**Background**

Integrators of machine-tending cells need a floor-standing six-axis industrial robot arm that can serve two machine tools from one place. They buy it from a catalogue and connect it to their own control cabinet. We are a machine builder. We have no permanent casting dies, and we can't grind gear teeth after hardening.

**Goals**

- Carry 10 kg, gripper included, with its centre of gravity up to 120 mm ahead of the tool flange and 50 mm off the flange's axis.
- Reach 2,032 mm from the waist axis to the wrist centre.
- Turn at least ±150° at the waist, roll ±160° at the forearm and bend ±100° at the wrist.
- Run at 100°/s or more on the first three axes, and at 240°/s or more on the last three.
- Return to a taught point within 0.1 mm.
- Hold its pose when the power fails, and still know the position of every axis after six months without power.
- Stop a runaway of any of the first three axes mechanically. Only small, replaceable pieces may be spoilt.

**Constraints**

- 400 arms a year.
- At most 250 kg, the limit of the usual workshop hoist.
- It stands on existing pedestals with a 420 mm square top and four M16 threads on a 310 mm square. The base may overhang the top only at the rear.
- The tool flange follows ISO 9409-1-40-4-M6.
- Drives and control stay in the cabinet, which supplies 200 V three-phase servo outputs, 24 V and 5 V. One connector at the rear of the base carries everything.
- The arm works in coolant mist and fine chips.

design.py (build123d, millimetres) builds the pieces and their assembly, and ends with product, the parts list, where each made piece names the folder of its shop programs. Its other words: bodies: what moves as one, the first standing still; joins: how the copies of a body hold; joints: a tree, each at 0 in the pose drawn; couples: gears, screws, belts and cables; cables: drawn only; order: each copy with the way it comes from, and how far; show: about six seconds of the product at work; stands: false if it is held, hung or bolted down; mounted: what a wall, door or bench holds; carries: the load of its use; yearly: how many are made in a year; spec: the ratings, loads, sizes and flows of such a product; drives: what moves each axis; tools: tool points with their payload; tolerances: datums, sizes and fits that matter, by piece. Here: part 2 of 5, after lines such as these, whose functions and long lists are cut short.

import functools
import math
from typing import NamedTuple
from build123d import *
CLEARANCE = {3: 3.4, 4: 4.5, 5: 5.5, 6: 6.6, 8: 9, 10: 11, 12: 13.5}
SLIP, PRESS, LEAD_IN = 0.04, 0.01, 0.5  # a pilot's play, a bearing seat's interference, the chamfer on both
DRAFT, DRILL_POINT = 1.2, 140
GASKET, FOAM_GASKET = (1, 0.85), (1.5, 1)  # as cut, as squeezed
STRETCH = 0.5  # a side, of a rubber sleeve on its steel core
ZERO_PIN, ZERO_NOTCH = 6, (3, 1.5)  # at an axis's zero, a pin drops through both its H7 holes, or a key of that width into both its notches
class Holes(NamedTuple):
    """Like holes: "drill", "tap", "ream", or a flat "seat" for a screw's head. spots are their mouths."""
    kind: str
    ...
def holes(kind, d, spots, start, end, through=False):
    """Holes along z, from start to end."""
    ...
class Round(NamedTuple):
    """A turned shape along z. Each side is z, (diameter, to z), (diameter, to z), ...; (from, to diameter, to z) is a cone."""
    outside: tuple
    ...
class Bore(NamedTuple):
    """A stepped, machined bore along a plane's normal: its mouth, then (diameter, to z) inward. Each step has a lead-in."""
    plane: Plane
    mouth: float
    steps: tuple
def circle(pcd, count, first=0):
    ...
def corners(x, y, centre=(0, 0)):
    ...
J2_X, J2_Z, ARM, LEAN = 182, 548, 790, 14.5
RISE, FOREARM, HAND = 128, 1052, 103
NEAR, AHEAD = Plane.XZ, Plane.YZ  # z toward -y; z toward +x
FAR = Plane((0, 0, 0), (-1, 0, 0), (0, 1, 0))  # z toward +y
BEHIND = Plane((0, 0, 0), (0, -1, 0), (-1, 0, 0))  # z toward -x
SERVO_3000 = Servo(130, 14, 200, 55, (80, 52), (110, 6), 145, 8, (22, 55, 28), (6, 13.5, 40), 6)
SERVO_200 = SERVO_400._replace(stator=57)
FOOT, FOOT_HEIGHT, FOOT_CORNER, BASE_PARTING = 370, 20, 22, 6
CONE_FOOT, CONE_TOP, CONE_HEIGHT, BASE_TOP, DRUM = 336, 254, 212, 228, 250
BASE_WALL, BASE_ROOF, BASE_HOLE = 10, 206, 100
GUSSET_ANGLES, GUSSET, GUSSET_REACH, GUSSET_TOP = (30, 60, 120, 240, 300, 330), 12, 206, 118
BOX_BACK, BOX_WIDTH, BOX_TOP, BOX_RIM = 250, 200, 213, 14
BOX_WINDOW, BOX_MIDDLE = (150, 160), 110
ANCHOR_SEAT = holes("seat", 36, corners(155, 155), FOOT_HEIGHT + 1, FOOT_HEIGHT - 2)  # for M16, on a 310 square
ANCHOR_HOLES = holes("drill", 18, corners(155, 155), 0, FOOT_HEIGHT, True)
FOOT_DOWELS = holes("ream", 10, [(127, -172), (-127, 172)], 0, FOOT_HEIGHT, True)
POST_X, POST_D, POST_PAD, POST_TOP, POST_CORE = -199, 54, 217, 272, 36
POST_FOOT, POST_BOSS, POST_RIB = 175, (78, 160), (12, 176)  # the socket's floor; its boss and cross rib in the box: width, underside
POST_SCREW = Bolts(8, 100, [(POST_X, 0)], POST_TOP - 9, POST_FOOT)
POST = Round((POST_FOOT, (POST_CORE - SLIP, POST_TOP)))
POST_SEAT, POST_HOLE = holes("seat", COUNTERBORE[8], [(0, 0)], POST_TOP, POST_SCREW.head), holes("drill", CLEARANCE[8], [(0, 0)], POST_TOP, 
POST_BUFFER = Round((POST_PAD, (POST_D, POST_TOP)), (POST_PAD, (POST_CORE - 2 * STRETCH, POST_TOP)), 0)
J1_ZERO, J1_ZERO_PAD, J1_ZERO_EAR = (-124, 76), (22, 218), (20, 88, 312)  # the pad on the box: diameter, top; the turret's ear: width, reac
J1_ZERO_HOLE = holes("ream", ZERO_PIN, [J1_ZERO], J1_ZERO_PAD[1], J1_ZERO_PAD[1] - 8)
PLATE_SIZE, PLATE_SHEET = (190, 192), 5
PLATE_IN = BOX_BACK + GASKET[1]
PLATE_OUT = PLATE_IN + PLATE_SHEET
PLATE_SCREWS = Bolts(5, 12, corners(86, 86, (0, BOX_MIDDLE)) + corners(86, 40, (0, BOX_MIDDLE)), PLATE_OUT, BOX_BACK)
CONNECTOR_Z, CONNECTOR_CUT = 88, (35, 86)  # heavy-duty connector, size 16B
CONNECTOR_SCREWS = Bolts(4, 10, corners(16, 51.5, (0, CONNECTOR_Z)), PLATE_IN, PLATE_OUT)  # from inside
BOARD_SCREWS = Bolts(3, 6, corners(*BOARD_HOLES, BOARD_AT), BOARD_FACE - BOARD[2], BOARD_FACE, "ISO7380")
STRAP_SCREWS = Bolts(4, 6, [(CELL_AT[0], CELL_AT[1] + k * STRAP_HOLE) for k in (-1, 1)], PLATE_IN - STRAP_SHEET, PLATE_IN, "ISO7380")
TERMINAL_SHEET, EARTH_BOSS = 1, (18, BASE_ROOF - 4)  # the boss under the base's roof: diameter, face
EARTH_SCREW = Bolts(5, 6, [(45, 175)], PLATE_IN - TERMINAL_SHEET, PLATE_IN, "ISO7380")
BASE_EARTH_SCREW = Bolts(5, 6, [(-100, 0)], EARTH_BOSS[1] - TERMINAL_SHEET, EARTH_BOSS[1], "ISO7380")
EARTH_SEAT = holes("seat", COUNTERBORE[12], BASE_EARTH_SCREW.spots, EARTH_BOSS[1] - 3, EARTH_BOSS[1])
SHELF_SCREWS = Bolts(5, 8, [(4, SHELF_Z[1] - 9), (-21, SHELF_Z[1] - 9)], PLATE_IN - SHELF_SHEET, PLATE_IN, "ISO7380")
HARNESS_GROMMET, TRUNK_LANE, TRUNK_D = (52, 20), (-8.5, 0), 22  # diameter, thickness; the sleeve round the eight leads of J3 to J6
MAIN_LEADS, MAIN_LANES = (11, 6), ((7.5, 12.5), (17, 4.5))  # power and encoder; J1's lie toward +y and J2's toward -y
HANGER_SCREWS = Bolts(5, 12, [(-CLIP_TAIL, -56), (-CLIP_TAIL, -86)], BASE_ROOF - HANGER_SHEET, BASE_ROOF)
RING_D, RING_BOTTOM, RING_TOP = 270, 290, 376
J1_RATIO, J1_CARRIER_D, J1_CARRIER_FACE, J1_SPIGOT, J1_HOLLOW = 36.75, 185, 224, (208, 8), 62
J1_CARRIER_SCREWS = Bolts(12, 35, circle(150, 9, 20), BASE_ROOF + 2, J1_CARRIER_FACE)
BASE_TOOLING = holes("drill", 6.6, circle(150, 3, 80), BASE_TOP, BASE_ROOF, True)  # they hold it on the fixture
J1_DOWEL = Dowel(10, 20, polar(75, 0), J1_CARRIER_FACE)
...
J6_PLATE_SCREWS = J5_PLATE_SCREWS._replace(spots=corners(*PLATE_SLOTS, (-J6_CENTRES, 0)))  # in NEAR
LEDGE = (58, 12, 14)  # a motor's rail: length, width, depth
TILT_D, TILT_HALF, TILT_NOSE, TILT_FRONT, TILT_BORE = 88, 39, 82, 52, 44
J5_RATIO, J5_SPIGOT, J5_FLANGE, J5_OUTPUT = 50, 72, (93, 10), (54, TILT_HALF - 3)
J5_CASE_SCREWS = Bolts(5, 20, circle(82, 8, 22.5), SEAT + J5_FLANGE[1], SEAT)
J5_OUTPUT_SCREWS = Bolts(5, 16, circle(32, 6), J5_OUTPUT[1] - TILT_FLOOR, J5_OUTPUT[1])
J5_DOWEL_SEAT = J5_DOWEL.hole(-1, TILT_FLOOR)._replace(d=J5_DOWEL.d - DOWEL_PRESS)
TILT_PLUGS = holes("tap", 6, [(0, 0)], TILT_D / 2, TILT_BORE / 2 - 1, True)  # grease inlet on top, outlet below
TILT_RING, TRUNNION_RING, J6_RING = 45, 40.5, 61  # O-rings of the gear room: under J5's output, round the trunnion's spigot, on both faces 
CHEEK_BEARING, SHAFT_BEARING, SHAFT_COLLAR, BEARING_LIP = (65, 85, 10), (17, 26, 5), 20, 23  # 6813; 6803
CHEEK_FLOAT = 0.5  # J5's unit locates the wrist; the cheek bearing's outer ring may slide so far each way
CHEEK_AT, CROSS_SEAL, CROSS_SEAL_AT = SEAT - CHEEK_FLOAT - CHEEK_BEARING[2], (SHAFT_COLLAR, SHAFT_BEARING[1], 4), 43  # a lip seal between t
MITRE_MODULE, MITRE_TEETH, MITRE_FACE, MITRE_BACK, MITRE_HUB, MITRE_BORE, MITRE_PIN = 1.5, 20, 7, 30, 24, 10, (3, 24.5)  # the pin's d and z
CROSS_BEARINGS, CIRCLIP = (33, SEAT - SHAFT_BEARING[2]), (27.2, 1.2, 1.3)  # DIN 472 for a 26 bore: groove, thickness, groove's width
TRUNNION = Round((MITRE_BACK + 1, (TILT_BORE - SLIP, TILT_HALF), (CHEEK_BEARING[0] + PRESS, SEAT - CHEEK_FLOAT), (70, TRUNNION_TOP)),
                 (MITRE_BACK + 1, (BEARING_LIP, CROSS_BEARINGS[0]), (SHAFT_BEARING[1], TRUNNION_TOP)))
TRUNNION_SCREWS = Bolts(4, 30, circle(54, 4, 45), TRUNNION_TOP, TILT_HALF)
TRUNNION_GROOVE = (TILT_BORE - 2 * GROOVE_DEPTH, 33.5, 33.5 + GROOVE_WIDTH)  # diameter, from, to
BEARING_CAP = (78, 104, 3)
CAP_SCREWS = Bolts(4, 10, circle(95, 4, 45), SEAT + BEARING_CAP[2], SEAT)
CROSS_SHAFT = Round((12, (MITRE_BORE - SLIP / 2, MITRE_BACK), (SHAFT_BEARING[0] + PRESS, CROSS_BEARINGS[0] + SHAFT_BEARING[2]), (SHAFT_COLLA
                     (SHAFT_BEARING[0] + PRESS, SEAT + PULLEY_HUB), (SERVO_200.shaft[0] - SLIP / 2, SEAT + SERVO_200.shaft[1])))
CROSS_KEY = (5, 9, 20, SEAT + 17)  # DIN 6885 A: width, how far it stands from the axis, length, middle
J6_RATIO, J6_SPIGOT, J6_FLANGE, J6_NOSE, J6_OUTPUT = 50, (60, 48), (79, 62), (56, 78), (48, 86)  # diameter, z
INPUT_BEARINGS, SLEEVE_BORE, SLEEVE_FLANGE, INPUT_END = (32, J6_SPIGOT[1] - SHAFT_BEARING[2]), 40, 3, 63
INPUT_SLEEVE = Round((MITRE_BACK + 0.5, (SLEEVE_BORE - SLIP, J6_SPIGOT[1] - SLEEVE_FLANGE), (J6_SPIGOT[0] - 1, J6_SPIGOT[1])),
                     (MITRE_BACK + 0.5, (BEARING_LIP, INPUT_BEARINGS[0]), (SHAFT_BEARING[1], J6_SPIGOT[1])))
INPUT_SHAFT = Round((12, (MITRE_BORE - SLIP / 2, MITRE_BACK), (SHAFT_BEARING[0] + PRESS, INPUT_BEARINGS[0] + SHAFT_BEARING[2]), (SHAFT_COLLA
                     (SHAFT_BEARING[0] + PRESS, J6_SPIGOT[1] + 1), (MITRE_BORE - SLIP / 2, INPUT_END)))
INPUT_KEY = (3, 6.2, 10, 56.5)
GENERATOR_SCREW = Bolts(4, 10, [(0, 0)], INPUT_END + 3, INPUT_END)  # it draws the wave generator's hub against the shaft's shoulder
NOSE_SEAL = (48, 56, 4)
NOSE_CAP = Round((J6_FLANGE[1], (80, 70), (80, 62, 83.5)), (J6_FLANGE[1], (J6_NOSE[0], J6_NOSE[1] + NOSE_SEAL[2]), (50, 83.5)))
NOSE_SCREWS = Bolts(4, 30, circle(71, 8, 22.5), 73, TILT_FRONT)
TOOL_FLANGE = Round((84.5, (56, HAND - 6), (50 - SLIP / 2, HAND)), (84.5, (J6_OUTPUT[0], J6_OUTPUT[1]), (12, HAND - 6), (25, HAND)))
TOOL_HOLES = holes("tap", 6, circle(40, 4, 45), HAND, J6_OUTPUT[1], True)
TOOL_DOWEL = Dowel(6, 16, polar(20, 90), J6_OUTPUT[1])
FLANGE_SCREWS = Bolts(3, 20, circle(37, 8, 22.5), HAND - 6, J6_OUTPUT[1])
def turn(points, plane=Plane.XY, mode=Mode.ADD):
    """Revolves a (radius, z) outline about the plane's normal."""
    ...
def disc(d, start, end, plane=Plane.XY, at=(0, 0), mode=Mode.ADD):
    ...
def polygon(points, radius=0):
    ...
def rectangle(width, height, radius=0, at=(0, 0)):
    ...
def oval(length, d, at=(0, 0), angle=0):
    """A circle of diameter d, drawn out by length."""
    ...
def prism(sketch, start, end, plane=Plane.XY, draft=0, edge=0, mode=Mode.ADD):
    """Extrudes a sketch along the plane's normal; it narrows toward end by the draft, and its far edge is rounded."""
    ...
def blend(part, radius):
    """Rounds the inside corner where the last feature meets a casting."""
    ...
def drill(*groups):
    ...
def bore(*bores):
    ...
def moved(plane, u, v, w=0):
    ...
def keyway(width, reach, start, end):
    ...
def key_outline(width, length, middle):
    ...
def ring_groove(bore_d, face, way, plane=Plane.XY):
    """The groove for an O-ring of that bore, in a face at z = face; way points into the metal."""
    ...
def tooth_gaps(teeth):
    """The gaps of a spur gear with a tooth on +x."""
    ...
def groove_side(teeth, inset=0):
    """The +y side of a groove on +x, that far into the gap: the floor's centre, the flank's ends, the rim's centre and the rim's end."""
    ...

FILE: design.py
def belt_grooves(teeth, start, end):
    centre, foot, top, corner, lip = groove_side(teeth)
    crown, outside = corner + (top + lip - corner * 2).normalized() * TOOTH_GROOVE[3], Vector(lip.X + 1, lip.Y + 0.2)
    with BuildSketch() as groove:
        with BuildLine():
            ThreePointArc((foot.X, -foot.Y), (centre.X - TOOTH_GROOVE[1], 0), foot)
            for side in (1, -1):
                a, b, c, d, e = [(p.X, side * p.Y) for p in (foot, top, crown, lip, outside)]
                Line(a, b)
                ThreePointArc(b, c, d)
                Polyline(d, e, (outside.X, 0))
        make_face()
    add([prism(groove.sketch.rotate(Axis.Z, 360 * k / teeth), start, end, mode=Mode.PRIVATE) for k in range(teeth)], mode=Mode.SUBTRACT)


def notch(start, end, top, plane=Plane.XY):
    """A zero notch along the plane's x, in a face at z = top; its cutter runs from start to end."""
    width, depth = ZERO_NOTCH
    prism(oval(abs(end - start), width, ((start + end) / 2, 0)), top + 2, top - depth, plane, mode=Mode.SUBTRACT)


def smooth(rows, z):
    """The row at z, on curves through the given rows that are level at both ends and never overshoot."""
    rates = [[(v - u) / (b[0] - a[0]) for u, v in zip(a, b)] for a, b in zip(rows, rows[1:])]
    level = [1] + [0] * (len(rows[0]) - 1)
    slopes = [level, *([2 * p * q / (p + q) if p * q > 0 else 0 for p, q in zip(a, b)] for a, b in zip(rates, rates[1:])), level]
    k = max(i for i, row in enumerate(rows[:-1]) if row[0] <= z)
    h = rows[k + 1][0] - rows[k][0]
    t = (z - rows[k][0]) / h
    return [(1 + 2 * t) * (1 - t) ** 2 * a + t * (1 - t) ** 2 * h * p + t * t * (3 - 2 * t) * b + t * t * (t - 1) * h * q
            for a, b, p, q in zip(rows[k], rows[k + 1], slopes[k], slopes[k + 1])]


def lean(height):
    return height * math.tan(math.radians(DRAFT))


# ================================================================ castings: each has its skin, its cored room and its machining
BASE_BORES = [Bore(Plane.XY, BASE_TOP, ((J1_CARRIER_D, J1_CARRIER_FACE),)), Bore(moved(Plane.XY, POST_X, 0), POST_PAD, ((POST_CORE, POST_FOOT),))]
POST_THREAD = POST_SCREW.tapped(POST_FOOT - POST_BOSS[1])


@functools.cache
def base_skin():
    slope = (CONE_FOOT - CONE_TOP) / 2 / (CONE_HEIGHT - FOOT_HEIGHT)
    with BuildPart() as skin:
        prism(rectangle(FOOT, FOOT, FOOT_CORNER), BASE_PARTING, FOOT_HEIGHT, draft=DRAFT, edge=4)
        prism(rectangle(FOOT, FOOT, FOOT_CORNER), BASE_PARTING, 0, draft=DRAFT)
        turn([(0, FOOT_HEIGHT), (CONE_FOOT / 2, FOOT_HEIGHT), (CONE_TOP / 2, CONE_HEIGHT), (DRUM / 2, CONE_HEIGHT + 3), (DRUM / 2 - lean(13), BASE_TOP), (0, BASE_TOP)])
        fillet([e for e in skin.edges().filter_by(GeomType.CIRCLE) if abs(e.radius - CONE_FOOT / 2) < 0.01], 6)
        box = polygon([(-BOX_BACK - 20, -BOX_WIDTH / 2), (-40, -BOX_WIDTH / 2), (-40, BOX_WIDTH / 2), (-BOX_BACK - 20, BOX_WIDTH / 2)], 12)
        prism(box, BASE_PARTING, BOX_TOP, draft=DRAFT, edge=8)
        split(bisect_by=AHEAD.offset(-BOX_BACK))
        prism(oval(0, POST_D + 4, (POST_X, 0)), BOX_TOP - 1, POST_PAD, draft=15)
        blend(skin, 3)
        prism(oval(0, J1_ZERO_PAD[0], J1_ZERO), BOX_TOP - 2, J1_ZERO_PAD[1], draft=15)
        tip = CONE_FOOT / 2 - slope * (GUSSET_TOP - FOOT_HEIGHT) - 3
        with BuildPart(mode=Mode.PRIVATE) as gusset:
            for radius, z, half in ((GUSSET_REACH, FOOT_HEIGHT - 1, GUSSET / 2 + 1), (tip, GUSSET_TOP + 4, GUSSET / 2 - 1)):
                add(Plane.XY.offset(z) * oval(radius - half - 120, 2 * half, ((radius - half + 120) / 2, 0)))
            loft()
        add([gusset.part.rotate(Axis.Z, angle) for angle in GUSSET_ANGLES])
        blend(skin, 5)
    return skin.part


@functools.cache
def base_room():
    with BuildPart() as room:
        foot, top = CONE_FOOT / 2 - BASE_WALL, CONE_TOP / 2 - BASE_WALL
        turn([(0, 0), (foot, 0), (foot, FOOT_HEIGHT), (top + 1, BASE_ROOF), (0, BASE_ROOF)])
        fillet(room.edges().group_by(Axis.Z)[-1], 8)
        height = BOX_TOP - BASE_WALL - FOOT_HEIGHT
        prism(rectangle(BOX_WIDTH - 2 * BASE_WALL - 8, height - 2, 10, (0, FOOT_HEIGHT - 1 + height / 2)), 40, BOX_BACK - BOX_RIM, BEHIND, edge=4)
        prism(oval(0, POST_BOSS[0], (POST_X, 0)), BOX_TOP, POST_BOSS[1], draft=8, edge=5, mode=Mode.SUBTRACT)
        prism(rectangle(POST_RIB[0] + 2, BOX_WIDTH, at=(POST_X, 0)), BOX_TOP, POST_RIB[1], draft=2, edge=4, mode=Mode.SUBTRACT)
        prism(rectangle(*BOX_WINDOW, 12, (0, BOX_MIDDLE)), BOX_BACK - BOX_RIM - 1, BOX_BACK, BEHIND)
        disc(BASE_HOLE, BASE_ROOF - 1, BASE_TOP)
        prism(oval(0, EARTH_BOSS[0], BASE_EARTH_SCREW.spots[0]), BASE_ROOF, EARTH_BOSS[1] - 2, draft=10, mode=Mode.SUBTRACT)
    return room.part


def make_base():
    with BuildPart() as base:
        add(base_skin())
        add(base_room(), mode=Mode.SUBTRACT)
        bore(*BASE_BORES)
        drill(ANCHOR_SEAT, ANCHOR_HOLES, FOOT_DOWELS, BASE_TOOLING, J1_CARRIER_SCREWS.seat(3), J1_CARRIER_SCREWS.clear(), POST_THREAD, PLATE_SCREWS.tapped().on(BEHIND))
        prism(J1_DOWEL.slot(), J1_DOWEL.face, J1_DOWEL.floor(-1), mode=Mode.SUBTRACT)
        drill(EARTH_SEAT, BASE_EARTH_SCREW.tapped(), HANGER_SCREWS.tapped(), J1_ZERO_HOLE, DRAIN_RISER, *DRAIN_PORT)
    return base.part


SHOULDER_PLANE = moved(NEAR, J2_X, J2_Z)
J1_BORE = Bore(Plane.XY, RING_BOTTOM, ((J1_SPIGOT[0], RING_BOTTOM + J1_SPIGOT[1] + 1),))
WHEEL_BORE = Bore(Plane.XY, GEAR_ROOF, ((WHEEL_BEARING[1] + SLIP / 2, GEAR_ROOF + WHEEL_BEARING[2]), (WHEEL_BEARING[1] - 8, WAIST_SEAL_AT), (WAIST_SEAL[1], WAIST_SEAL_AT + WAIST_SEAL[2]),
                                        (WAIST_SEAL[0] + 3, TUBE_TOP + 2), (WAIST_HOLE, WAIST_PAD)))  # the bearing's standing outer ring slides in
J1_MOTOR_BORE = Bore(moved(Plane.XY, *J1_MOTOR_AT), J1_MOTOR_FACE, ((SERVO_3000.pilot[0], J1_MOTOR_FACE - SERVO_3000.pilot[1] - 1), PINION_ROOM))
J2_BORE = Bore(SHOULDER_PLANE, J2.seat, ((J2.spigot[0], J2.seat - J2.spigot[1] - 1),))
J2_MOTOR_BORE = Bore(SHOULDER_PLANE, J2.motor_face, ((J2.motor.pilot[0], J2_ROOM[1]),))
J2_MOTOR_PAD = 184
J1_ZERO_GUIDE = holes("ream", ZERO_PIN, [J1_ZERO], RING_BOTTOM, J1_ZERO_EAR[2], True)
J2_ZERO_HOLE = holes("ream", ZERO_PIN, [J2_ZERO], J2.seat, J2.seat - 12).on(SHOULDER_PLANE)


def waist_cap_outline(grown=0):
    return oval(WAIST_CAP[0] - WAIST_CAP[1], WAIST_CAP[1] + 2 * grown)


def turret_rib():
    with BuildPart() as rib:
        prism(polygon(RIB_OUTLINE, 9), *RIB_Y, NEAR, DRAFT, 4)
        prism(polygon(REAR_STOP, 4), RIB_Y[1] - 5, STOP_HEIGHT, NEAR, DRAFT, 1.5)
        blend(rib, STOP_FILLET)
    return rib.part


def front_gusset():
    with BuildPart() as gusset:
        prism(polygon(FRONT_GUSSET, 4), 0, STOP_HEIGHT - 2, NEAR, DRAFT)
        split(bisect_by=Plane(NEAR.location * Location((FRONT_GUSSET[1][0], 0, STOP_HEIGHT - 3), (0, -GUSSET_SLOPE, 0))), keep=Keep.BOTTOM)
    return gusset.part


@functools.cache
def turret_skin():
    with BuildPart() as skin:
        disc(RING_D, RING_BOTTOM, RING_TOP + 1)
        prism(polygon([(0, RING_TOP), (-RING_D, RING_TOP - lean(RING_D)), (-RING_D, 0), (RING_D, 0), (RING_D, RING_TOP - lean(RING_D))]), -RING_D, RING_D, AHEAD, mode=Mode.INTERSECT)
        fillet(skin.edges().filter_by(GeomType.ELLIPSE), 4)
        for side in (NEAR, FAR):
            prism(rectangle(2 * SIDE_BOSS_X, SIDE_RIB, at=(0, SIDE_BOSS_Z - 4)), 90, SIDE_FACE + 1 - 3, side, DRAFT)
            for x in (-SIDE_BOSS_X, SIDE_BOSS_X):
                prism(oval(0, SIDE_BOSS_D + 2, (x, SIDE_BOSS_Z)), 90, SIDE_FACE, side, DRAFT)
            prism(polygon([(x * (1 if side is NEAR else -1), z) for x, z in LUG_BOSS]), 0, LUG_BOSS_WIDTH / 2, side, DRAFT)
            start, end, width, top = LUG_PAD
            prism(polygon([(x * (1 if side is NEAR else -1), z) for x, z in corners((end - start) / 2, top - RING_BOTTOM, ((start + end) / 2, RING_BOTTOM))], 5), 0, width / 2, side, DRAFT, 2)
        prism(rectangle(J1_ZERO_EAR[0] + 4, 2 * (J1_ZERO_EAR[2] - RING_BOTTOM), 4, (-J1_ZERO[0], RING_BOTTOM)), 0, J1_ZERO_EAR[1], FAR, DRAFT, 2)
        split(bisect_by=Plane.XY.offset(RING_BOTTOM))
        # shoulder bracket
        prism(oval(0, BARREL_D + 2), 0, J2.seat, SHOULDER_PLANE, DRAFT)
        prism(oval(0, BARREL_D + 2), 0, -BARREL_BACK, SHOULDER_PLANE, DRAFT, 6)
        prism(oval(0, J2_MOTOR_PAD), 0, J2.motor_face, SHOULDER_PLANE, DRAFT)
        blend(skin, 3)
        prism(oval(0, ZERO_BOSS + 2, J2_ZERO), 0, J2.seat, SHOULDER_PLANE, DRAFT)
        add(turret_rib())
        prism(polygon(STRUT_OUTLINE, 6), 0, RIB_Y[1] - 2, NEAR, DRAFT, 4)
        prism(polygon(STRUT_OUTLINE, 6), 0, 2 - BARREL_BACK, NEAR, DRAFT, 4)
        prism(polygon(FRONT_STOP, 4), 0, STOP_HEIGHT, NEAR, DRAFT, 1.5)
        add(front_gusset())
        prism(polygon([(BRACKET_PAD[0], RING_TOP - 10), (BRACKET_PAD[1], RING_TOP - 10), (BRACKET_PAD[1], BRACKET_FACE), (BRACKET_PAD[0], BRACKET_FACE)]), RIB_Y[1] - 5, BRACKET_PAD[2], NEAR)
        # the waist cap's and J1 motor's pads, and the pinion's blister
        prism(waist_cap_outline(3), WAIST_PAD, RING_TOP - 4)
        prism(rectangle(J1_PAD, J1_PAD, 12, J1_MOTOR_AT), J1_MOTOR_FACE, J1_PAD_BOTTOM, draft=DRAFT, edge=5)
        prism(oval(0, PINION_ROOM[0] + 32, J1_MOTOR_AT), J1_PAD_BOTTOM + 1, PINION_ROOM[1] - 11, draft=DRAFT, edge=10)
    return skin.part


def gear_room():
    return prism(oval(0, GEAR_ROOM), RING_BOTTOM, GEAR_ROOF, draft=DRAFT, edge=4, mode=Mode.PRIVATE)


def shoulder_grease_room():
    return prism(oval(0, J2_ROOM[0]), J2.seat, J2_ROOM[1], SHOULDER_PLANE, DRAFT, 5, Mode.PRIVATE)

def make_turret():
    with BuildPart() as turret:
        add(turret_skin())
        add([gear_room(), shoulder_grease_room()], mode=Mode.SUBTRACT)
        bore(J1_BORE, WHEEL_BORE, J1_MOTOR_BORE, J2_BORE, J2_MOTOR_BORE)
        drill(J1_CASE_SCREWS.tapped(), LUG_SCREWS.tapped(), J1_MOTOR_SCREWS.tapped(), BRACKET_SCREWS.tapped(), *J1_PLUGS.port(), *J2_PLUG.port())
        drill(J2.case_screws.tapped().on(SHOULDER_PLANE), J2_MOTOR_SCREWS.tapped().on(SHOULDER_PLANE), SIDE_HOLES.on(NEAR), SIDE_HOLES.on(FAR), RING_TOOLING, RIB_TOOLING)
        drill(*(pin.hole(1) for pin in LUG_DOWELS), WAIST_CAP_SCREWS.tapped(), HEAD_CLIP_SCREW.tapped().on(NEAR), *LEVEL_PORT, J1_ZERO_GUIDE, J2_ZERO_HOLE)
    return turret.part


ARM_HUBS = ((J2, NEAR, SHOULDER_POCKET, HUB_DISC[0]), (J3, moved(NEAR, 0, ARM), ELBOW_POCKET, HUB_DISC[1]))


def arm_section(z, half, outer, chamfer, inner=ARM_INNER):
    """Flat toward the joints, widest at the parting, and bevelled on both outer edges."""
    shoulder = outer - 0.85 * chamfer
    side = [(half - lean(ARM_PARTING - ARM_INNER), -inner), (half, -max(ARM_PARTING, inner + 8)), (half - lean(shoulder - ARM_PARTING), -shoulder), (half - chamfer, -outer)]
    with BuildSketch() as section:
        add(polygon(side + [(-x, y) for x, y in side[::-1]]))
        fillet([v for v in section.vertices() if abs(v.Y - side[1][1]) > 0.01], ARM_EDGE)
    return Pos(0, 0, z) * section.sketch.face()


def cluster_outline(grown, angle):
    """Round one cluster of J3's screws."""
    radius, step = J3_CLUSTER
    with BuildSketch() as outline:
        SlotArc(Edge.make_circle(radius, start_angle=angle - step, end_angle=angle + step), HUB_WASHER[0] + 2 * grown)
    return outline.sketch


def pad_block(z, face, plane, top):
    return prism(rectangle(CLAMP[0] + 4, CLAMP[1] * plane.y_dir.Z + 4, 6, (0, z)), face - 40, top, NEAR, 2, mode=Mode.PRIVATE)


def clamp_pad(z, face, plane):
    with BuildPart() as pad:
        add(pad_block(z, face, plane, face + 15))
        split(bisect_by=plane, keep=Keep.BOTTOM)
    return pad.part


@functools.cache
def arm_skin():
    sections = [arm_section(*smooth(ARM_ROWS, ARM * k / (ARM_SECTIONS - 1))) for k in range(ARM_SECTIONS)]
    with BuildPart() as skin:
        loft(sections)
        for section, z, way in ((sections[0], 0, 1), (sections[-1], ARM, -1)):
            revolve(section.split(Plane.YZ), Axis((0, 0, z), (0, way, 0)), 180)
        for joint, plane, _, _ in ARM_HUBS:
            prism(oval(0, joint.carrier + 2 * HUB_PAD), ARM_INNER + 1, ARM_LIP, plane, 10)
            blend(skin, 3)
            prism(oval(0, HUB_RELIEF[0]), ARM_LIP, ARM_FACE + HUB_RELIEF[1], plane, 10, 3, Mode.SUBTRACT)
        prism(oval(0, DOG_PILLAR - 4, DOG_AT), ARM_INNER + 1, ARM_FACE, NEAR, 10)
        for (z, face), plane in zip(CLAMP_PADS, CLAMP_PLANES):
            add(clamp_pad(z, face, plane))
            blend(skin, 3)
        prism(polygon(ARM_LUG, 5), ARM_PARTING, ARM_INNER + 2, NEAR, DRAFT, 2)
        prism(polygon(ARM_LUG, 5), ARM_PARTING, ARM_PARTING + 16, NEAR, DRAFT, 2)
    return skin.part


def pocket_outline(radius, side):
    with BuildSketch() as outline:
        with BuildLine() as rim:
            points = [(radius, 0), *side]
            FilletPolyline(*points, *[(-x, z) for x, z in points[::-1]], radius=12)
            ThreePointArc((radius, 0), (0, -math.copysign(radius, side[0][1])), (-radius, 0))
        make_face()
    return outline.sketch


def hollow_outline(side, step=0):
    """The deeper part of a pocket's floor."""
    with BuildSketch() as outline:
        add(polygon(side + [(-x, z) for x, z in side[::-1]]))
        if step:
            Circle(step / 2, mode=Mode.SUBTRACT)
        fillet(outline.vertices(), 4)
    return outline.sketch


@functools.cache
def arm_room():
    start, end, count = SHOULDER_POCKET[1][-1][1] - 20, ARM + ELBOW_POCKET[1][-1][1] + 20, 11
    with BuildPart() as room:
        sections = []
        for k in range(count):
            z, half, outer, chamfer = smooth(ARM_ROWS, start + (end - start) * k / (count - 1))
            floor = ARM_FLOOR + 1 if k in (0, 1, count - 1) else ARM_INNER + ARM_WALL + 6 * (k in (2, count - 2))
            sections.append(arm_section(z, half - ARM_WALL - 6 * (k in (0, count - 1)), outer - ARM_WALL - 2, chamfer - 6, floor))
        loft(sections)
        for _, plane, pocket, disc_d in ARM_HUBS:
            prism(pocket_outline(*pocket), ARM_FLOOR + HUB_DISC_HEIGHT + 66, ARM_FLOOR + HUB_DISC_HEIGHT, plane, DRAFT, 2)
        for (_, plane, _, _), hollow in zip(ARM_HUBS, (hollow_outline(SHOULDER_HOLLOW, SHOULDER_STEP), hollow_outline(ELBOW_HOLLOW))):
            prism(hollow, ARM_FLOOR + HUB_DISC_HEIGHT + 1, ARM_FLOOR + HUB_DISC_HEIGHT - HOLLOW_DEPTH, plane, 5, 2)
        prism(oval(0, DOG_PILLAR + 2, DOG_AT), ARM_INNER, ARM_FLOOR + HUB_DISC_HEIGHT + 67, NEAR, DRAFT, mode=Mode.SUBTRACT)
        blend(room, 2)
    return room.part


ARM_BORES = [Bore(plane, ARM_LIP, ((joint.carrier, ARM_FACE),)) for joint, plane, _, _ in ARM_HUBS]
ARM_ZERO_HOLES = holes("ream", ZERO_PIN, [J2_ZERO, (J3_ZERO[0], ARM + J3_ZERO[1])], ARM_INNER, ARM_FLOOR + HUB_DISC_HEIGHT, True).on(NEAR)
DOG_PLANE = moved(NEAR, *DOG_AT)
DOG_BORE, DOG_HOLES = Bore(DOG_PLANE, ARM_FACE, ((DOG_SHANK, DOG_FLOOR),)), [DOG_SCREW.seat(8).on(DOG_PLANE), DOG_SCREW.clear().on(DOG_PLANE)]
CLAMP_THREADS = [CLAMP_SCREWS.tapped().on(plane) for plane in CLAMP_PLANES]
CLUSTER_ANGLES, WASHER_SEAT, WASHER_PLAY = (90, 210, 330), J3.output_screws.head - HUB_WASHER[1], 0.5


def make_upper_arm():
    with BuildPart() as arm:
        add(arm_skin())
        add(arm_room(), mode=Mode.SUBTRACT)
        bore(*ARM_BORES, DOG_BORE)
        for joint, plane, _, floor in ARM_HUBS:
            disc(floor, ARM_FLOOR, ARM_FLOOR + HUB_DISC_HEIGHT + 1, plane, mode=Mode.SUBTRACT)
            ring_groove(HUB_RING, ARM_FACE, 1, plane)
            drill(joint.output_screws.clear().on(plane), *HUB_PLUG.port(plane))
            prism(joint.dowel.slot(), joint.dowel.face, joint.dowel.floor(1), plane, mode=Mode.SUBTRACT)
        for angle in CLUSTER_ANGLES:
            prism(cluster_outline(WASHER_PLAY, angle), WASHER_SEAT, ARM_FLOOR + HUB_DISC_HEIGHT + 1, ARM_HUBS[1][1], mode=Mode.SUBTRACT)
        drill(J2.output_screws.seat(3).on(NEAR), *DOG_HOLES, ARM_ZERO_HOLES, *CLAMP_THREADS)
    return arm.part


ROLL_PLANE = moved(AHEAD, 0, RISE)
J3_BORE = Bore(NEAR, J3.seat, ((J3.spigot[0], J3.seat - J3.spigot[1] - 1),))
J3_MOTOR_BORE = Bore(NEAR, J3.motor_face, ((J3.motor.pilot[0], J3_ROOM[1]),))
J4_BORE = Bore(ROLL_PLANE, NOSE_X[1], ((J4_PILOT[0], J4_PILOT[1] - 1),))
INLET_THREAD = holes("tap", FITTING[0], [INLET_AT], BOSS_FACE, ELBOW_HALF - ELBOW_WALL, True).on(NEAR)
OUTLET_THREAD = holes("tap", GLAND[0], [OUTLET_AT], OUTLET_FACE, ELBOW_HALF - ELBOW_WALL, True).on(FAR)
OUTLET_SEAT = holes("seat", 46, [OUTLET_AT], NOSE_D / 2, OUTLET_FACE).on(FAR)
ELBOW_TOOLING = holes("drill", 6.6, circle(147, 16)[9::3], J3.seat, 0, True).on(NEAR)  # for the fixture
J3_MOTOR_PAD = J3.motor.square + 2
J3_ZERO_HOLE = holes("ream", ZERO_PIN, [J3_ZERO], J3.seat, J3.seat - 12).on(NEAR)
BLOCK_BORE = Bore(moved(BUFFER_PLANE, *BLOCK_AT), BUFFER_FACE, ((BLOCK_SHANK, BLOCK_FLOOR),))
BLOCK_THREAD = holes("tap", BLOCK_SCREW.m, BLOCK_SCREW.spots, BUFFER_PAD[2] / 2 + BLOCK_AT[1], BLOCK_SHANK / 2 - 1, True).on(BLOCK_SCREW_PLANE)
NOSE_SIDE = moved(NEAR, 0, RISE)


def elbow_section(inset=0):
    """The elbow box across x, with its draft toward both sides."""
    half, low, high = ELBOW_HALF - inset, ELBOW_Z[0] + inset, ELBOW_Z[1] - inset
    with BuildSketch() as section:
        add(polygon([(0, low), (half, low + lean(half)), (half, high - lean(half)), (0, high), (-half, high - lean(half)), (-half, low + lean(half))]))
        fillet([v for v in section.vertices() if abs(v.X) > 1], ELBOW_CORNER - inset)
    return section.sketch


def pedestal_outline(start, end, width, radius):
    return rectangle(end - start, width, radius, ((start + end) / 2, 0))


@functools.cache
def elbow_skin():
    with BuildPart() as skin:
        prism(elbow_section(), *ELBOW_X, AHEAD, edge=7)
        prism(oval(0, NOSE_D), NOSE_X[1], NOSE_X[0], ROLL_PLANE, edge=7)
        prism(oval(0, ELBOW_BARREL + 2), 0, J3.seat, NEAR, DRAFT)
        prism(rectangle(J3_MOTOR_PAD, J3_MOTOR_PAD + 12, 10, (0, 6)), 1, J3.motor_face, NEAR)
        prism(polygon(ELBOW_WEB, 6), 0, ELBOW_WEB_WIDTH, NEAR, DRAFT, 5)
        prism(pedestal_outline(*BUFFER_PAD, 5), ELBOW_WEB_WIDTH - 10, BUFFER_FACE, BUFFER_PLANE, DRAFT)
        prism(oval(0, INLET_BOSS + 2, INLET_AT), ELBOW_HALF - 2, BOSS_FACE, NEAR, 10)
        blend(skin, 3)
        prism(oval(0, OUTLET_BOSS, OUTLET_AT), ELBOW_HALF - 2, NOSE_D / 2, FAR, 10)
        blend(skin, 3)
        prism(oval(0, ZERO_BOSS, J3_ZERO), 0, J3.seat, NEAR, DRAFT)
        for x, z, _ in USER_HOLES.spots:
            prism(oval(0, USER_BOSS[0] + 2, (x, z)), ELBOW_HALF - 2, USER_BOSS[1], NEAR, 10, 1)
        prism(oval(0, J4_PORT_BOSS[0], J4_PORT), 40, J4_PORT_BOSS[1], NEAR, DRAFT, 2)
        prism(oval(0, GAUGE_BOSS[0], GAUGE_PLUG.spots[0]), ELBOW_HALF - 2, GAUGE_BOSS[1], FAR, DRAFT, 2)
        for side in (-1, 1):
            prism(polygon(TOP_EAR, 2), 0, side * TOP_EAR_WIDTH / 2, NEAR, DRAFT)
        for x in TOP_PADS:
            prism(rectangle(*TOP_PAD[:2], 10, (x, 0)), ELBOW_Z[1] - 5, TOP_PAD[2], edge=2)
            blend(skin, 3)
        prism(rectangle(SIGHT_LUG[2], 2 * (SIGHT_LUG[1] - RISE - 60), 8, (0, RISE + 60)), ELBOW_X[1] - 2, SIGHT_LUG[0], AHEAD, edge=2)
    return skin.part


@functools.cache
def elbow_room():
    front, ledge = ELBOW_X[1] - ELBOW_WALL - 1, J4_PLATE_SCREWS.face
    with BuildPart() as room:
        prism(elbow_section(ELBOW_WALL), ELBOW_X[0] + ELBOW_RIM, front, AHEAD, edge=4)
        prism(oval(0, ELBOW_BARREL - 8), -8, J3.seat, NEAR, mode=Mode.SUBTRACT)
        prism(oval(0, BLOCK_BOSS[0], BLOCK_AT), ELBOW_HALF, BLOCK_BOSS[1], BUFFER_PLANE, 3, 4, Mode.SUBTRACT)
        prism(oval(BLOCK_BOSS[0] / 2, 30, (BLOCK_AT[0] - BLOCK_BOSS[0] / 2, BLOCK_AT[1])), ELBOW_HALF, BLOCK_BOSS[1] + 5, BUFFER_PLANE, 3, 4, Mode.SUBTRACT)  # its rib to the barrel
        for side in (-1, 1):
            prism(rectangle(30, 80, 4, (side * (LEDGE_GAP - 2 + 15), J4_CENTRES + 10)), front + 1, ledge + 3, ROLL_PLANE, mode=Mode.SUBTRACT)
        for spot in J4_PLATE_SCREWS.spots:
            disc(LEDGE_BOSS - 3, ledge, ledge + 4, ROLL_PLANE, spot, Mode.SUBTRACT)
        prism(rectangle(*ELBOW_OPENING), ELBOW_X[0], ELBOW_X[0] + ELBOW_RIM + 1, AHEAD)
        disc(NOSE_HOLE, front - 5, NOSE_X[1], ROLL_PLANE)
    return room.part


def elbow_grease_room():
    return prism(oval(0, J3_ROOM[0]), J3.seat, J3_ROOM[1], NEAR, DRAFT, 4, Mode.PRIVATE)


def make_elbow_housing():
    with BuildPart() as elbow:
        add(elbow_skin())
        add([elbow_room(), elbow_grease_room()], mode=Mode.SUBTRACT)
        bore(J3_BORE, J3_MOTOR_BORE, J4_BORE, BLOCK_BORE)
        drill(J3.case_screws.tapped().on(NEAR), J3_MOTOR_SCREWS.tapped().on(NEAR), BLOCK_THREAD, INLET_THREAD, OUTLET_SEAT, OUTLET_THREAD, TOP_HOLES, ELBOW_TOOLING)
        drill(*(screws.tapped().on(ROLL_PLANE) for screws in (J4_CASE_SCREWS, J4_PLATE_SCREWS)), COVER_SCREWS.tapped().on(BEHIND))
        drill(J3_ZERO_HOLE, USER_HOLES.on(NEAR), TRAY_SCREWS.tapped().on(BEHIND))
        drill(*SIGHT_PLUG.port(AHEAD), *GAUGE_PLUG.port(FAR), *J4_PLUG.port(NEAR), *J3_PLUG.port(BEHIND))
        notch(*NOSE_NOTCH, NOSE_SIDE)
    return elbow.part


def cover_crown(inset=0):
    """The elbow cover's body: it narrows from the box's outline to its crown; inset gives the inner face."""
    with BuildPart(mode=Mode.PRIVATE) as body:
        for depth, size in ((0, (2 * ELBOW_HALF, ELBOW_Z[1] - ELBOW_Z[0] - 2)), (COVER_DEPTH - inset, COVER_CROWN)):
            add(Plane.XY.offset(COVER_FACE + depth) * rectangle(size[0] - 2 * inset, size[1] - 2 * inset, ELBOW_CORNER - inset, (0, ELBOW_MIDDLE)))
        loft()
        fillet(body.faces().sort_by(Axis.Z)[-1].edges(), COVER_EDGE - inset)
    return body.part


@functools.cache
def elbow_cover_room():
    with BuildPart() as room:
        add(cover_crown(COVER_WALL))
        for y, z in COVER_SCREWS.spots:
            prism(oval(10, 18, (y + math.copysign(5, y), z)), COVER_FACE + COVER_DEPTH, COVER_FACE - 1, draft=2, mode=Mode.SUBTRACT)
    return room.part


def make_elbow_cover():
    with BuildPart() as cover:
        add(cover_crown())
        add(elbow_cover_room(), mode=Mode.SUBTRACT)
        drill(COVER_SCREWS.seat(COVER_DEPTH - 12), COVER_SCREWS.clear(end=COVER_FACE))
    return cover.part


ROOT_BORE = Bore(Plane.XY, ROOT[0], ((ROOT_PILOT, ROOT[0] + 5),))
END_HOLE = Bore(Plane.XY, TUBE_END + END_PILOT[1], ((END_BORE, TUBE_END - END_WALL),))


@functools.cache
def forearm_skin():
    with BuildPart() as skin:
        turn([(0, ROOT[0]), (ROOT_D / 2, ROOT[0]), (ROOT_D / 2, ROOT[1]), (TUBE_D / 2, ROOT[1]), (TUBE_D / 2, TUBE_END), (0, TUBE_END)])
        fillet([e for e in skin.edges().filter_by(GeomType.CIRCLE) if abs(e.arc_center.Z - ROOT[1]) < 0.01], 2)
        with BuildPart(mode=Mode.PRIVATE) as fin:
            for z, reach in ((ROOT[1] - 3, ROOT_D / 2 - 0.5), (FIN_END, TUBE_D / 2 - 1)):
                add(Plane.XY.offset(z) * polygon([(30, -FIN / 2 - 1), (reach, 0.5 - FIN / 2), (reach, FIN / 2 - 0.5), (30, FIN / 2 + 1)], 4))
            loft()
        add([fin.part.rotate(Axis.Z, 90 * k) for k in range(4)])
    return skin.part


@functools.cache
def forearm_room():
    with BuildPart() as room:
        disc(TUBE_D - 2 * TUBE_WALL, ROOT[0], TUBE_END - END_WALL)
    return room.part


def screw_scallops():
    radius, start, end = SEAT_PATH
    with BuildSketch() as scallops:
        for k in range(4):
            SlotArc(Edge.make_circle(radius, start_angle=90 * k + start, end_angle=90 * k + end), SEAT_CUTTER)
    return scallops.sketch


def make_forearm():
    with BuildPart() as forearm:
        add(forearm_skin())
        turn(Round((TUBE_END - 1, (END_PILOT[0] - SLIP, TUBE_END + END_PILOT[1]))).section())
        add(forearm_room(), mode=Mode.SUBTRACT)
        bore(ROOT_BORE, END_HOLE)
        extrude(Plane.XY.offset(ROOT_SCREWS.head) * screw_scallops(), 6, dir=(0, 0, 1), mode=Mode.SUBTRACT)
        drill(ROOT_SCREWS.clear(), ROOT_DOWEL.hole(1), FORK_SCREWS.tapped(END_WALL), FORK_DOWEL.hole(-1))
    return forearm.part


NECK_PLANE = moved(AHEAD, 0, 0, -FOREARM)  # the forearm's frame, seen from the wrist
NECK_BORE = Bore(NECK_PLANE, TUBE_END, ((END_PILOT[0], TUBE_END + END_PILOT[1] + 0.5),))
J5_BORE = Bore(FAR, SEAT, ((J5_SPIGOT, SLOT_HALF),))
CHEEK_BORE = Bore(NEAR, SEAT, ((CHEEK_BEARING[1], CHEEK_AT - CHEEK_FLOAT), (BEARING_CAP[0], SLOT_HALF)))
MOTOR_RAILS = ((FAR, J5_CENTRES), (NEAR, -J6_CENTRES))
TILT_STOP_HOLE = holes("ream", TILT_STOP.d, [TILT_STOP.spot], CHEEK, -CHEEK, True).on(NEAR)
CHEEK_NOTCH = (-SLOT_HALF + 2, -SLOT_HALF - 7, OVAL_R - 1)  # J5's zero, in the near cheek's tip: from y, to y, top


def wrist_oval(radius):
    return oval(OVAL, 2 * radius, (-OVAL / 2, 0))


@functools.cache
def fork_skin():
    with BuildPart() as skin:
        for end in (-FORK_HALF, FORK_HALF):
            prism(wrist_oval(OVAL_R), 0, end, NEAR, DRAFT)
        disc(TUBE_D, NECK, -OVAL, AHEAD)
        blend = [e for e in skin.edges() if e.geom_type == GeomType.BSPLINE and e.center().X < -OVAL - 30]
        fillet(blend, 7)
    return skin.part


def fork_slot(stock=0):
    with BuildPart() as slot:
        prism(rectangle(300, 2 * SLOT_CAST, SLOT_CORNER, (SLOT_END + 150, 0)), -OVAL_R - 25, OVAL_R + 25)
        for side in (NEAR, FAR):
            prism(rectangle(300, 300, at=((SLOT_FACES + 150) * side.x_dir.X, 0)), SLOT_HALF - stock, SLOT_CAST + 1, side, mode=Mode.SUBTRACT)
    return slot.part


@functools.cache
def fork_room():
    inner = OVAL_R - FORK_RIM
    with BuildPart() as room:
        for side in (1, -1):
            prism(wrist_oval(inner), side * FORK_HALF, side * CHEEK, NEAR, DRAFT, 2)
            disc(SEAT_D, side * (CHEEK - 1), side * SEAT, NEAR, mode=Mode.SUBTRACT)
        with BuildSketch(mode=Mode.PRIVATE) as bay:
            add(wrist_oval(inner - 3))
            add(rectangle(MOTOR_ROOM[1] - MOTOR_ROOM[0], 2 * OVAL_R, at=(sum(MOTOR_ROOM) / 2, 0)), mode=Mode.INTERSECT)
            fillet([v for v in bay.vertices() if abs(v.X + OVAL) > 1], 8)
        prism(bay.sketch, -CHEEK - 1, CHEEK + 1, NEAR)
        length, width, depth = LEDGE
        for plane, x in MOTOR_RAILS:
            for side in (1, -1):
                prism(rectangle(length, 26, 3, (x, side * (LEDGE_GAP - 1 + 13))), SEAT - depth - 4, CHEEK + 1.5, plane, mode=Mode.SUBTRACT)
                prism(rectangle(length - 2, width, 3, (x, side * PLATE_SLOTS[1] + side)), CHEEK, SEAT, plane, mode=Mode.SUBTRACT)
        for spot in FORK_SCREWS.spots:
            disc(NECK_BOSS, NECK, NECK_SEAT, AHEAD, spot, Mode.SUBTRACT)
        disc(NECK_HOLE, NECK, MOTOR_ROOM[0] + 10, AHEAD)
    return room.part


def make_wrist_fork():
    with BuildPart() as fork:
        add(fork_skin())
        add([fork_slot(), fork_room()], mode=Mode.SUBTRACT)
        bore(NECK_BORE, J5_BORE, CHEEK_BORE)
        drill(FORK_SCREWS.clear().on(NECK_PLANE), FORK_DOWEL.hole(1).on(NECK_PLANE), DRIVER_HOLES.on(AHEAD), TILT_STOP_HOLE)
        notch(*CHEEK_NOTCH, AHEAD)
        drill(FAR_LID_SCREWS.tapped().on(FAR), J5_PLATE_SCREWS.tapped().on(FAR), J5_CASE_SCREWS.tapped(SEAT - SLOT_HALF).on(FAR))
        drill(NEAR_LID_SCREWS.tapped().on(NEAR), J6_PLATE_SCREWS.tapped().on(NEAR), CAP_SCREWS.tapped(SEAT - SLOT_HALF).on(NEAR))
    return fork.part


OUTPUT_BORE = Bore(FAR, TILT_HALF, (J5_OUTPUT,))
CROSS_BORE = Bore(NEAR, TILT_HALF, ((TILT_BORE, -J5_OUTPUT_SCREWS.head),))
FRONT_BORE = Bore(AHEAD, TILT_FRONT, ((J6_SPIGOT[0], J6_SPIGOT[1] - SLEEVE_FLANGE), (SLEEVE_BORE, 8)))
TILT_PORTS = [TILT_PLUGS, TILT_PLUGS.on(Plane((0, 0, 0), (1, 0, 0), (0, 0, -1)))]


@functools.cache
def tilt_skin(stock=0):
    with BuildPart() as skin:
        for end in (-TILT_HALF - stock, TILT_HALF + stock):
            prism(oval(0, TILT_D), 0, end, NEAR, DRAFT)
        disc(TILT_NOSE, 0, TILT_FRONT + stock, AHEAD)
        prism(rectangle(200, 2 * (TILT_HALF + stock)), -TILT_D, TILT_D, mode=Mode.INTERSECT)
    return skin.part

def make_tilting_housing():
    with BuildPart() as housing:
        add(tilt_skin())
        bore(OUTPUT_BORE, CROSS_BORE, FRONT_BORE)
        ring_groove(TILT_RING, J5_OUTPUT[1], -1, FAR)
        drill(J5_OUTPUT_SCREWS.clear().on(FAR), J5_DOWEL_SEAT.on(FAR), TRUNNION_SCREWS.tapped().on(NEAR), NOSE_SCREWS.tapped().on(AHEAD), *TILT_PORTS)
    return housing.part


# ================================================================ turned and milled pieces
def make_round(shape, *groups):
    with BuildPart() as piece:
        turn(shape.section())
        drill(*groups)
    return piece.part


def make_stop_post():
    return make_round(POST, POST_SEAT, POST_HOLE)


def make_post_buffer():
    return make_round(POST_BUFFER)


def make_stop_dog():
    return make_round(DOG, DOG_SCREW.tapped())


def make_j2_buffer():
    return make_round(J2_BUFFER)


def make_stop_block():
    floor, start, end = BLOCK_GROOVE
    with BuildPart() as block:
        turn(BLOCK.section())
        turn([(floor / 2, start), (BLOCK_SHANK, start), (BLOCK_SHANK, end), (floor / 2, end)], mode=Mode.SUBTRACT)
    return block.part


LUG_DOWEL_HOLES = [pin.hole(-1) for pin in LUG_DOWELS]
CAP_BORE = Bore(Plane.XY, WAIST_PAD, ((CAP_POCKET[0], BUSH_Z[1]), (WAIST_HOLE, WAIST_CAP_SCREWS.head)))


def lug_outline():
    points = LUG_SIDE + [(x, -y) for x, y in LUG_SIDE[::-1]]
    with BuildSketch() as outline:
        add(polygon(points))
        fillet([v for v in outline.vertices() if abs(abs(v.Y) - LUG_SIDE[2][1]) < 0.01], 10)
        fillet([v for v in outline.vertices() if min(math.dist((v.X, v.Y), p) for p in points) < 0.01], 4)
    return outline.sketch


def make_stop_lug():
    with BuildPart() as lug:
        prism(lug_outline(), RING_BOTTOM, RING_BOTTOM - LUG_HEIGHT)
        drill(LUG_SCREWS.seat(LUG_HEIGHT - (RING_BOTTOM - LUG_SCREWS.head)), LUG_SCREWS.clear(), *LUG_DOWEL_HOLES)
    return lug.part


def make_waist_cap():
    with BuildPart() as cap:
        prism(waist_cap_outline(), WAIST_PAD, WAIST_CAP_SCREWS.head)
        bore(CAP_BORE)
        drill(WAIST_CAP_SCREWS.clear())
    return cap.part


def make_waist_bush():
    return make_round(WAIST_BUSH)


def make_waist_tube():
    return make_round(WAIST_TUBE, TUBE_SCREWS.clear())


def make_centre_gear():
    with BuildPart() as gear:
        turn(WHEEL.section())
        add([prism(gap, *WHEEL_FACE, mode=Mode.PRIVATE) for gap in tooth_gaps(WHEEL_TEETH)], mode=Mode.SUBTRACT)
        drill(WHEEL_SCREWS.seat(WHEEL_FACE[1] - WHEEL_SCREWS.head), WHEEL_SCREWS.clear(), WHEEL_TOOLING)
    return gear.part


def make_j1_pinion():
    with BuildPart() as pinion:
        turn(PINION.section())
        add([prism(gap, *PINION_FACE, mode=Mode.PRIVATE) for gap in tooth_gaps(PINION_TEETH)], mode=Mode.SUBTRACT)
        keyway(*SERVO_3000.key[:2], 0, PINION_FACE[1])
    return pinion.part


def make_pulley(blank, teeth):
    with BuildPart() as pulley:
        turn(blank.section())
        belt_grooves(teeth, *PULLEY_FACE)
        keyway(*SERVO_200.key[:2], 0, PULLEY_FACE[1])
    return pulley.part


def make_small_pulley():
    return make_pulley(SMALL_PULLEY, SMALL_TEETH)


def make_j5_pulley():
    return make_pulley(J5_PULLEY, J5_TEETH)


def make_j4_pulley():
    with BuildPart() as pulley:
        turn(J4_PULLEY.section())
        belt_grooves(J4_TEETH, *J4_BELT_FACE)
        drill(J4_PULLEY_SCREWS.clear())
    return pulley.part


POINTER_PLANE = Plane((0, 0, 0), (0, 0, 1), (-1, 0, 0))  # in the forearm's frame: x along it, z toward -x
ROLL_TUBE_THREADS = ROLL_TUBE_SCREWS.tapped(ROLL_TUBE_SEAT - HUB.inside[1][1])


def pointer_slot():
    width = POINTER[2] + SLIP
    return rectangle(width, width, 3.5, (POINTER[1] + 0.5 - width / 2, 0))


def make_j4_hub():
    with BuildPart() as hub:
        turn(HUB.section())
        prism(pointer_slot(), POINTER_FLAT, POINTER_TOP, POINTER_PLANE, mode=Mode.SUBTRACT)
        drill(HUB_SCREWS.seat(ROOT[0] - HUB_SCREWS.head), HUB_SCREWS.clear(), ROOT_SCREWS.tapped(ROOT[0] - HUB_FLANGE), ROOT_DOWEL.hole(-1))
        drill(ROLL_TUBE_THREADS, POINTER_SCREWS.tapped().on(POINTER_PLANE))
    return hub.part


def pointer_outline():
    start, end, width, _ = POINTER
    with BuildSketch() as outline:
        add([oval(0, width, (start + width / 2, 0)), polygon([(start + width / 2, -width / 2), (end, -width / 2), (end, width / 2), (start + width / 2, width / 2)])])
        fillet(outline.vertices().group_by(Axis.X)[-1], 4)
    return outline.sketch


def make_zero_pointer():
    with BuildPart() as pointer:
        prism(pointer_outline(), POINTER_FLAT, POINTER_TOP)
        prism(rectangle(2 * HUB_FLANGE, 2 * POINTER[2]), POINTER_FLAT, POINTER_TOP - POINTER[3], mode=Mode.SUBTRACT)
        prism(oval(POINTER_NOTCH[1] - POINTER_NOTCH[0], ZERO_NOTCH[0], (sum(POINTER_NOTCH) / 2, 0)), POINTER_FLAT, POINTER_TOP, mode=Mode.SUBTRACT)
        drill(POINTER_SCREWS.clear())
    return pointer.part


def make_roll_tube():
    return make_round(ROLL_TUBE, ROLL_TUBE_SCREWS.clear())


CIRCLIP_GROOVE = (SEAT, SEAT + CIRCLIP[2])


def make_trunnion():
    with BuildPart() as trunnion:
        turn(TRUNNION.section())
        disc(CIRCLIP[0], *CIRCLIP_GROOVE, mode=Mode.SUBTRACT)
        floor, start, end = TRUNNION_GROOVE
        turn([(floor / 2, start), (TILT_BORE, start), (TILT_BORE, end), (floor / 2, end)], mode=Mode.SUBTRACT)
        drill(TRUNNION_SCREWS.clear())
    return trunnion.part


CROSS_SHAFT_THREAD = PULLEY_SCREW.tapped().on(Plane.XY.offset(SEAT))
KEY_PLANE = AHEAD  # a key stands out toward +x of its shaft
PIN_HOLE = Holes("ream", MITRE_PIN[0], MITRE_HUB, [Vector(0, -MITRE_HUB / 2, MITRE_PIN[1])], Vector(0, 1, 0), True)


def make_mitre_shaft(shape, key, *groups):
    width, reach, length, middle = key
    with BuildPart() as shaft:
        turn(shape.section())
        prism(key_outline(width, length, middle), reach - width, reach, KEY_PLANE, mode=Mode.SUBTRACT)
        drill(PIN_HOLE, *groups)
    return shaft.part


def make_cross_shaft():
    return make_mitre_shaft(CROSS_SHAFT, CROSS_KEY, CROSS_SHAFT_THREAD)


def make_input_shaft():
    return make_mitre_shaft(INPUT_SHAFT, INPUT_KEY, GENERATOR_SCREW.tapped())


def make_input_sleeve():
    return make_round(INPUT_SLEEVE)


# The zero notches lie on the near side: the cap's flute faces the cheek's notch for J5, and the notch in its front the flange's flute for J6
CAP_FLUTE, CAP_NOTCH = (-NOSE_CAP.outside[1][0] / 2, 0), (-NOSE_CAP.outside[-1][1] / 2 - 4, -NOSE_SEAL[1] / 2 - 2, NOSE_CAP.outside[-1][-1] + 0.5)
CAP_FLUTE_FOOT, FLANGE_FLUTE = CHEEK_NOTCH[2] - ZERO_NOTCH[1], (-TOOL_FLANGE.outside[1][0] / 2, 0)


def make_nose_cap():
    with BuildPart() as cap:
        add(make_round(NOSE_CAP, NOSE_SCREWS.seat(11), NOSE_SCREWS.clear(end=J6_FLANGE[1])))
        disc(ZERO_NOTCH[0], CAP_FLUTE_FOOT, HAND, at=CAP_FLUTE, mode=Mode.SUBTRACT)
        notch(*CAP_NOTCH)
    return cap.part


def make_tool_flange():
    with BuildPart() as flange:
        add(make_round(TOOL_FLANGE, TOOL_HOLES, TOOL_DOWEL.hole(1, HAND - J6_OUTPUT[1]), FLANGE_SCREWS.seat(HAND - FLANGE_SCREWS.head), FLANGE_SCREWS.clear()))
        disc(ZERO_NOTCH[0], TOOL_FLANGE.outside[0], HAND, at=FLANGE_FLUTE, mode=Mode.SUBTRACT)
    return flange.part


J5_BUFFER = Round((1.5 - SLOT_CAST, (TILT_BUFFER, SLOT_CAST - 1.5)), edge=0)
J5_BUFFER_HOLE = holes("drill", TILT_STOP.d - 0.1, [(0, 0)], J5_BUFFER.outside[0], J5_BUFFER.outside[1][1], True)


def make_j5_buffer():
    return make_round(J5_BUFFER, J5_BUFFER_HOLE)


# ================================================================ cut and bent sheet
def pierced(outline, *cuts):
    """A flat outline less its openings: sketches, or (diameter, spots)."""
    with BuildSketch() as blank:
        add(outline)
        for cut in cuts:
            add([oval(0, cut[0], spot) for spot in cut[1]] if isinstance(cut, tuple) else cut, mode=Mode.SUBTRACT)
    return blank.sketch


def passing(screws):
    return CLEARANCE[screws.m], screws.spots


def make_flat(outline, start, thickness, *groups):
    with BuildPart() as piece:
        prism(outline, start, start + thickness)
        drill(*groups)
    return piece.part


PLATE_HOLES = [*(screws.tapped(PLATE_SHEET) for screws in (STRAP_SCREWS, EARTH_SCREW, SHELF_SCREWS)), holes("ream", 4.2, BOARD_SCREWS.spots, PLATE_IN, PLATE_OUT, True)]


def connector_plate_outline():
    return pierced(rectangle(*PLATE_SIZE, 6, (0, BOX_MIDDLE)), passing(PLATE_SCREWS), passing(CONNECTOR_SCREWS), rectangle(*CONNECTOR_CUT, 2, (0, CONNECTOR_Z)))


def make_connector_plate():
    return make_flat(connector_plate_outline(), PLATE_IN, PLATE_SHEET, *PLATE_HOLES)


def box_gasket_outline():
    return pierced(rectangle(*PLATE_SIZE, 6, (0, BOX_MIDDLE)), passing(PLATE_SCREWS), rectangle(BOX_WINDOW[0] + 2, BOX_WINDOW[1] + 2, 12, (0, BOX_MIDDLE)))


def gasket_from(face, gasket):
    """A gasket is drawn as cut, evenly into the two faces that squeeze it."""
    return face - (gasket[0] - gasket[1]) / 2


def make_box_gasket():
    return make_flat(box_gasket_outline(), gasket_from(BOX_BACK, GASKET), GASKET[0])


def elbow_gasket_outline():
    width, height = 2 * ELBOW_HALF - 1, ELBOW_Z[1] - ELBOW_Z[0] - 3
    return pierced(rectangle(width, height, ELBOW_CORNER, (0, ELBOW_MIDDLE)), passing(COVER_SCREWS), rectangle(ELBOW_OPENING[0], height - 2 * GASKET_RIM, ELBOW_OPENING[2], (0, ELBOW_MIDDLE)))


def make_elbow_gasket():
    return make_flat(elbow_gasket_outline(), gasket_from(-ELBOW_X[0], GASKET), GASKET[0])


def wrist_gasket_outline():
    return pierced(wrist_oval(LID_R), passing(NEAR_LID_SCREWS), wrist_oval(OVAL_R - FORK_RIM))


def make_wrist_gasket():
    return make_flat(wrist_gasket_outline(), gasket_from(FORK_HALF, FOAM_GASKET), FOAM_GASKET[0])


def washer_outline(d, screw):
    return pierced(oval(0, d), passing(screw))


def make_pinion_washer():
    return make_flat(washer_outline(PINION_WASHER[0], PINION_SCREW), PINION_FACE[1], PINION_WASHER[1])


def make_pulley_flange():
    return make_flat(washer_outline(PULLEY_FLANGE[0], PULLEY_SCREW), PULLEY_FACE[1], PULLEY_FLANGE[1])


def bearing_cap_outline():
    return pierced(washer_outline(BEARING_CAP[1], CAP_SCREWS), oval(0, BEARING_CAP[0]))


def make_bearing_cap():
    return make_flat(bearing_cap_outline(), SEAT, BEARING_CAP[2])


def motor_plate_outline():
    return pierced(rectangle(*MOTOR_PLATE[:2], 6), (SERVO_200.pilot[0] - 0.6, [(0, 0)]), [oval(SLOT_TRAVEL, CLEARANCE[5], spot) for spot in corners(*PLATE_SLOTS)])


PLATE_BORE = SERVO_200.pilot[0]


def make_motor_plate():
    with BuildPart() as plate:
        prism(motor_plate_outline(), 0, MOTOR_PLATE[2])
        disc(PLATE_BORE, 0, MOTOR_PLATE[2], mode=Mode.SUBTRACT)
        drill(SMALL_MOTOR_SCREWS.tapped(MOTOR_PLATE[2]))
    return plate.part


def hub_washer_outline():
    return pierced(cluster_outline(0, 90), (CLEARANCE[10], J3.output_screws.spots[:3]))


def make_hub_washer():
    return make_flat(hub_washer_outline(), WASHER_SEAT, HUB_WASHER[1])


def j3_buffer_outline():
    return pierced(polygon(BUFFER, BUFFER_CORNER), (BLOCK_NECK - 2 * STRETCH, [BLOCK_AT]))


def make_j3_buffer():
    return make_flat(j3_buffer_outline(), BUFFER_FACE, BUFFER_SLAB)


def grommet_outline():
    """Each lead is laid in through a slit, which the fork's neck squeezes shut."""
    spots = [(side * lane, d) for side in (-1, 1) for lane, d in zip(GROMMET_LANES, SMALL_LEADS)]
    return pierced(oval(0, GROMMET_D), *[(d, [(y, GROMMET_RISE)]) for y, d in spots], [rectangle(GROMMET_SLIT, GROMMET_D, at=(y, GROMMET_RISE + GROMMET_D / 2)) for y, _ in spots])


def make_lead_grommet():
    return make_flat(grommet_outline(), *GROMMET)


def main_lane(axis, kind):
    u, v = MAIN_LANES[kind]
    return u, v * (1 if axis == 1 else -1)


def harness_grommet_outline():
    """Each lead is laid in through a slit from the rim."""
    lanes = [(TRUNK_D, TRUNK_LANE)] + [(d, main_lane(axis, kind)) for axis in (1, 2) for kind, d in enumerate(MAIN_LEADS)]
    slits = [oval(HARNESS_GROMMET[0] / 2, GROMMET_SLIT, Vector(*at) + Vector(*at).normalized() * HARNESS_GROMMET[0] / 4, math.degrees(math.atan2(at[1], at[0]))) for _, at in lanes]
    return pierced(oval(0, HARNESS_GROMMET[0]), *[(d, [at]) for d, at in lanes], slits)


def make_harness_grommet():
    return make_flat(harness_grommet_outline(), -HARNESS_GROMMET[1] / 2, HARNESS_GROMMET[1])


def bent(points, sheet, radius):
    """The section of a strip whose middle runs through points."""
    with BuildSketch() as section:
        with BuildLine():
            FilletPolyline(*points, radius=radius + sheet / 2)
        trace(line_width=sheet)
    return section.sketch


def make_conduit_bracket():
    half = BRACKET_SHEET / 2
    with BuildPart() as bracket:
        section = bent([(BRACKET_X[0] + half, BRACKET_TOP), (BRACKET_X[0] + half, BRACKET_FACE + half), (BRACKET_X[1], BRACKET_FACE + half)], BRACKET_SHEET, BRACKET_BEND)
        prism(section, -BRACKET_Y[0], -BRACKET_Y[1], NEAR)
        fillet(bracket.edges().filter_by(Axis.X).group_by(Axis.Z)[-1], BRACKET_CORNER)
        disc(BRACKET_HOLE, BRACKET_X[0], BRACKET_X[0] + BRACKET_SHEET, AHEAD, CONDUIT_START, Mode.SUBTRACT)
        drill(BRACKET_SCREWS.clear())
    return bracket.part
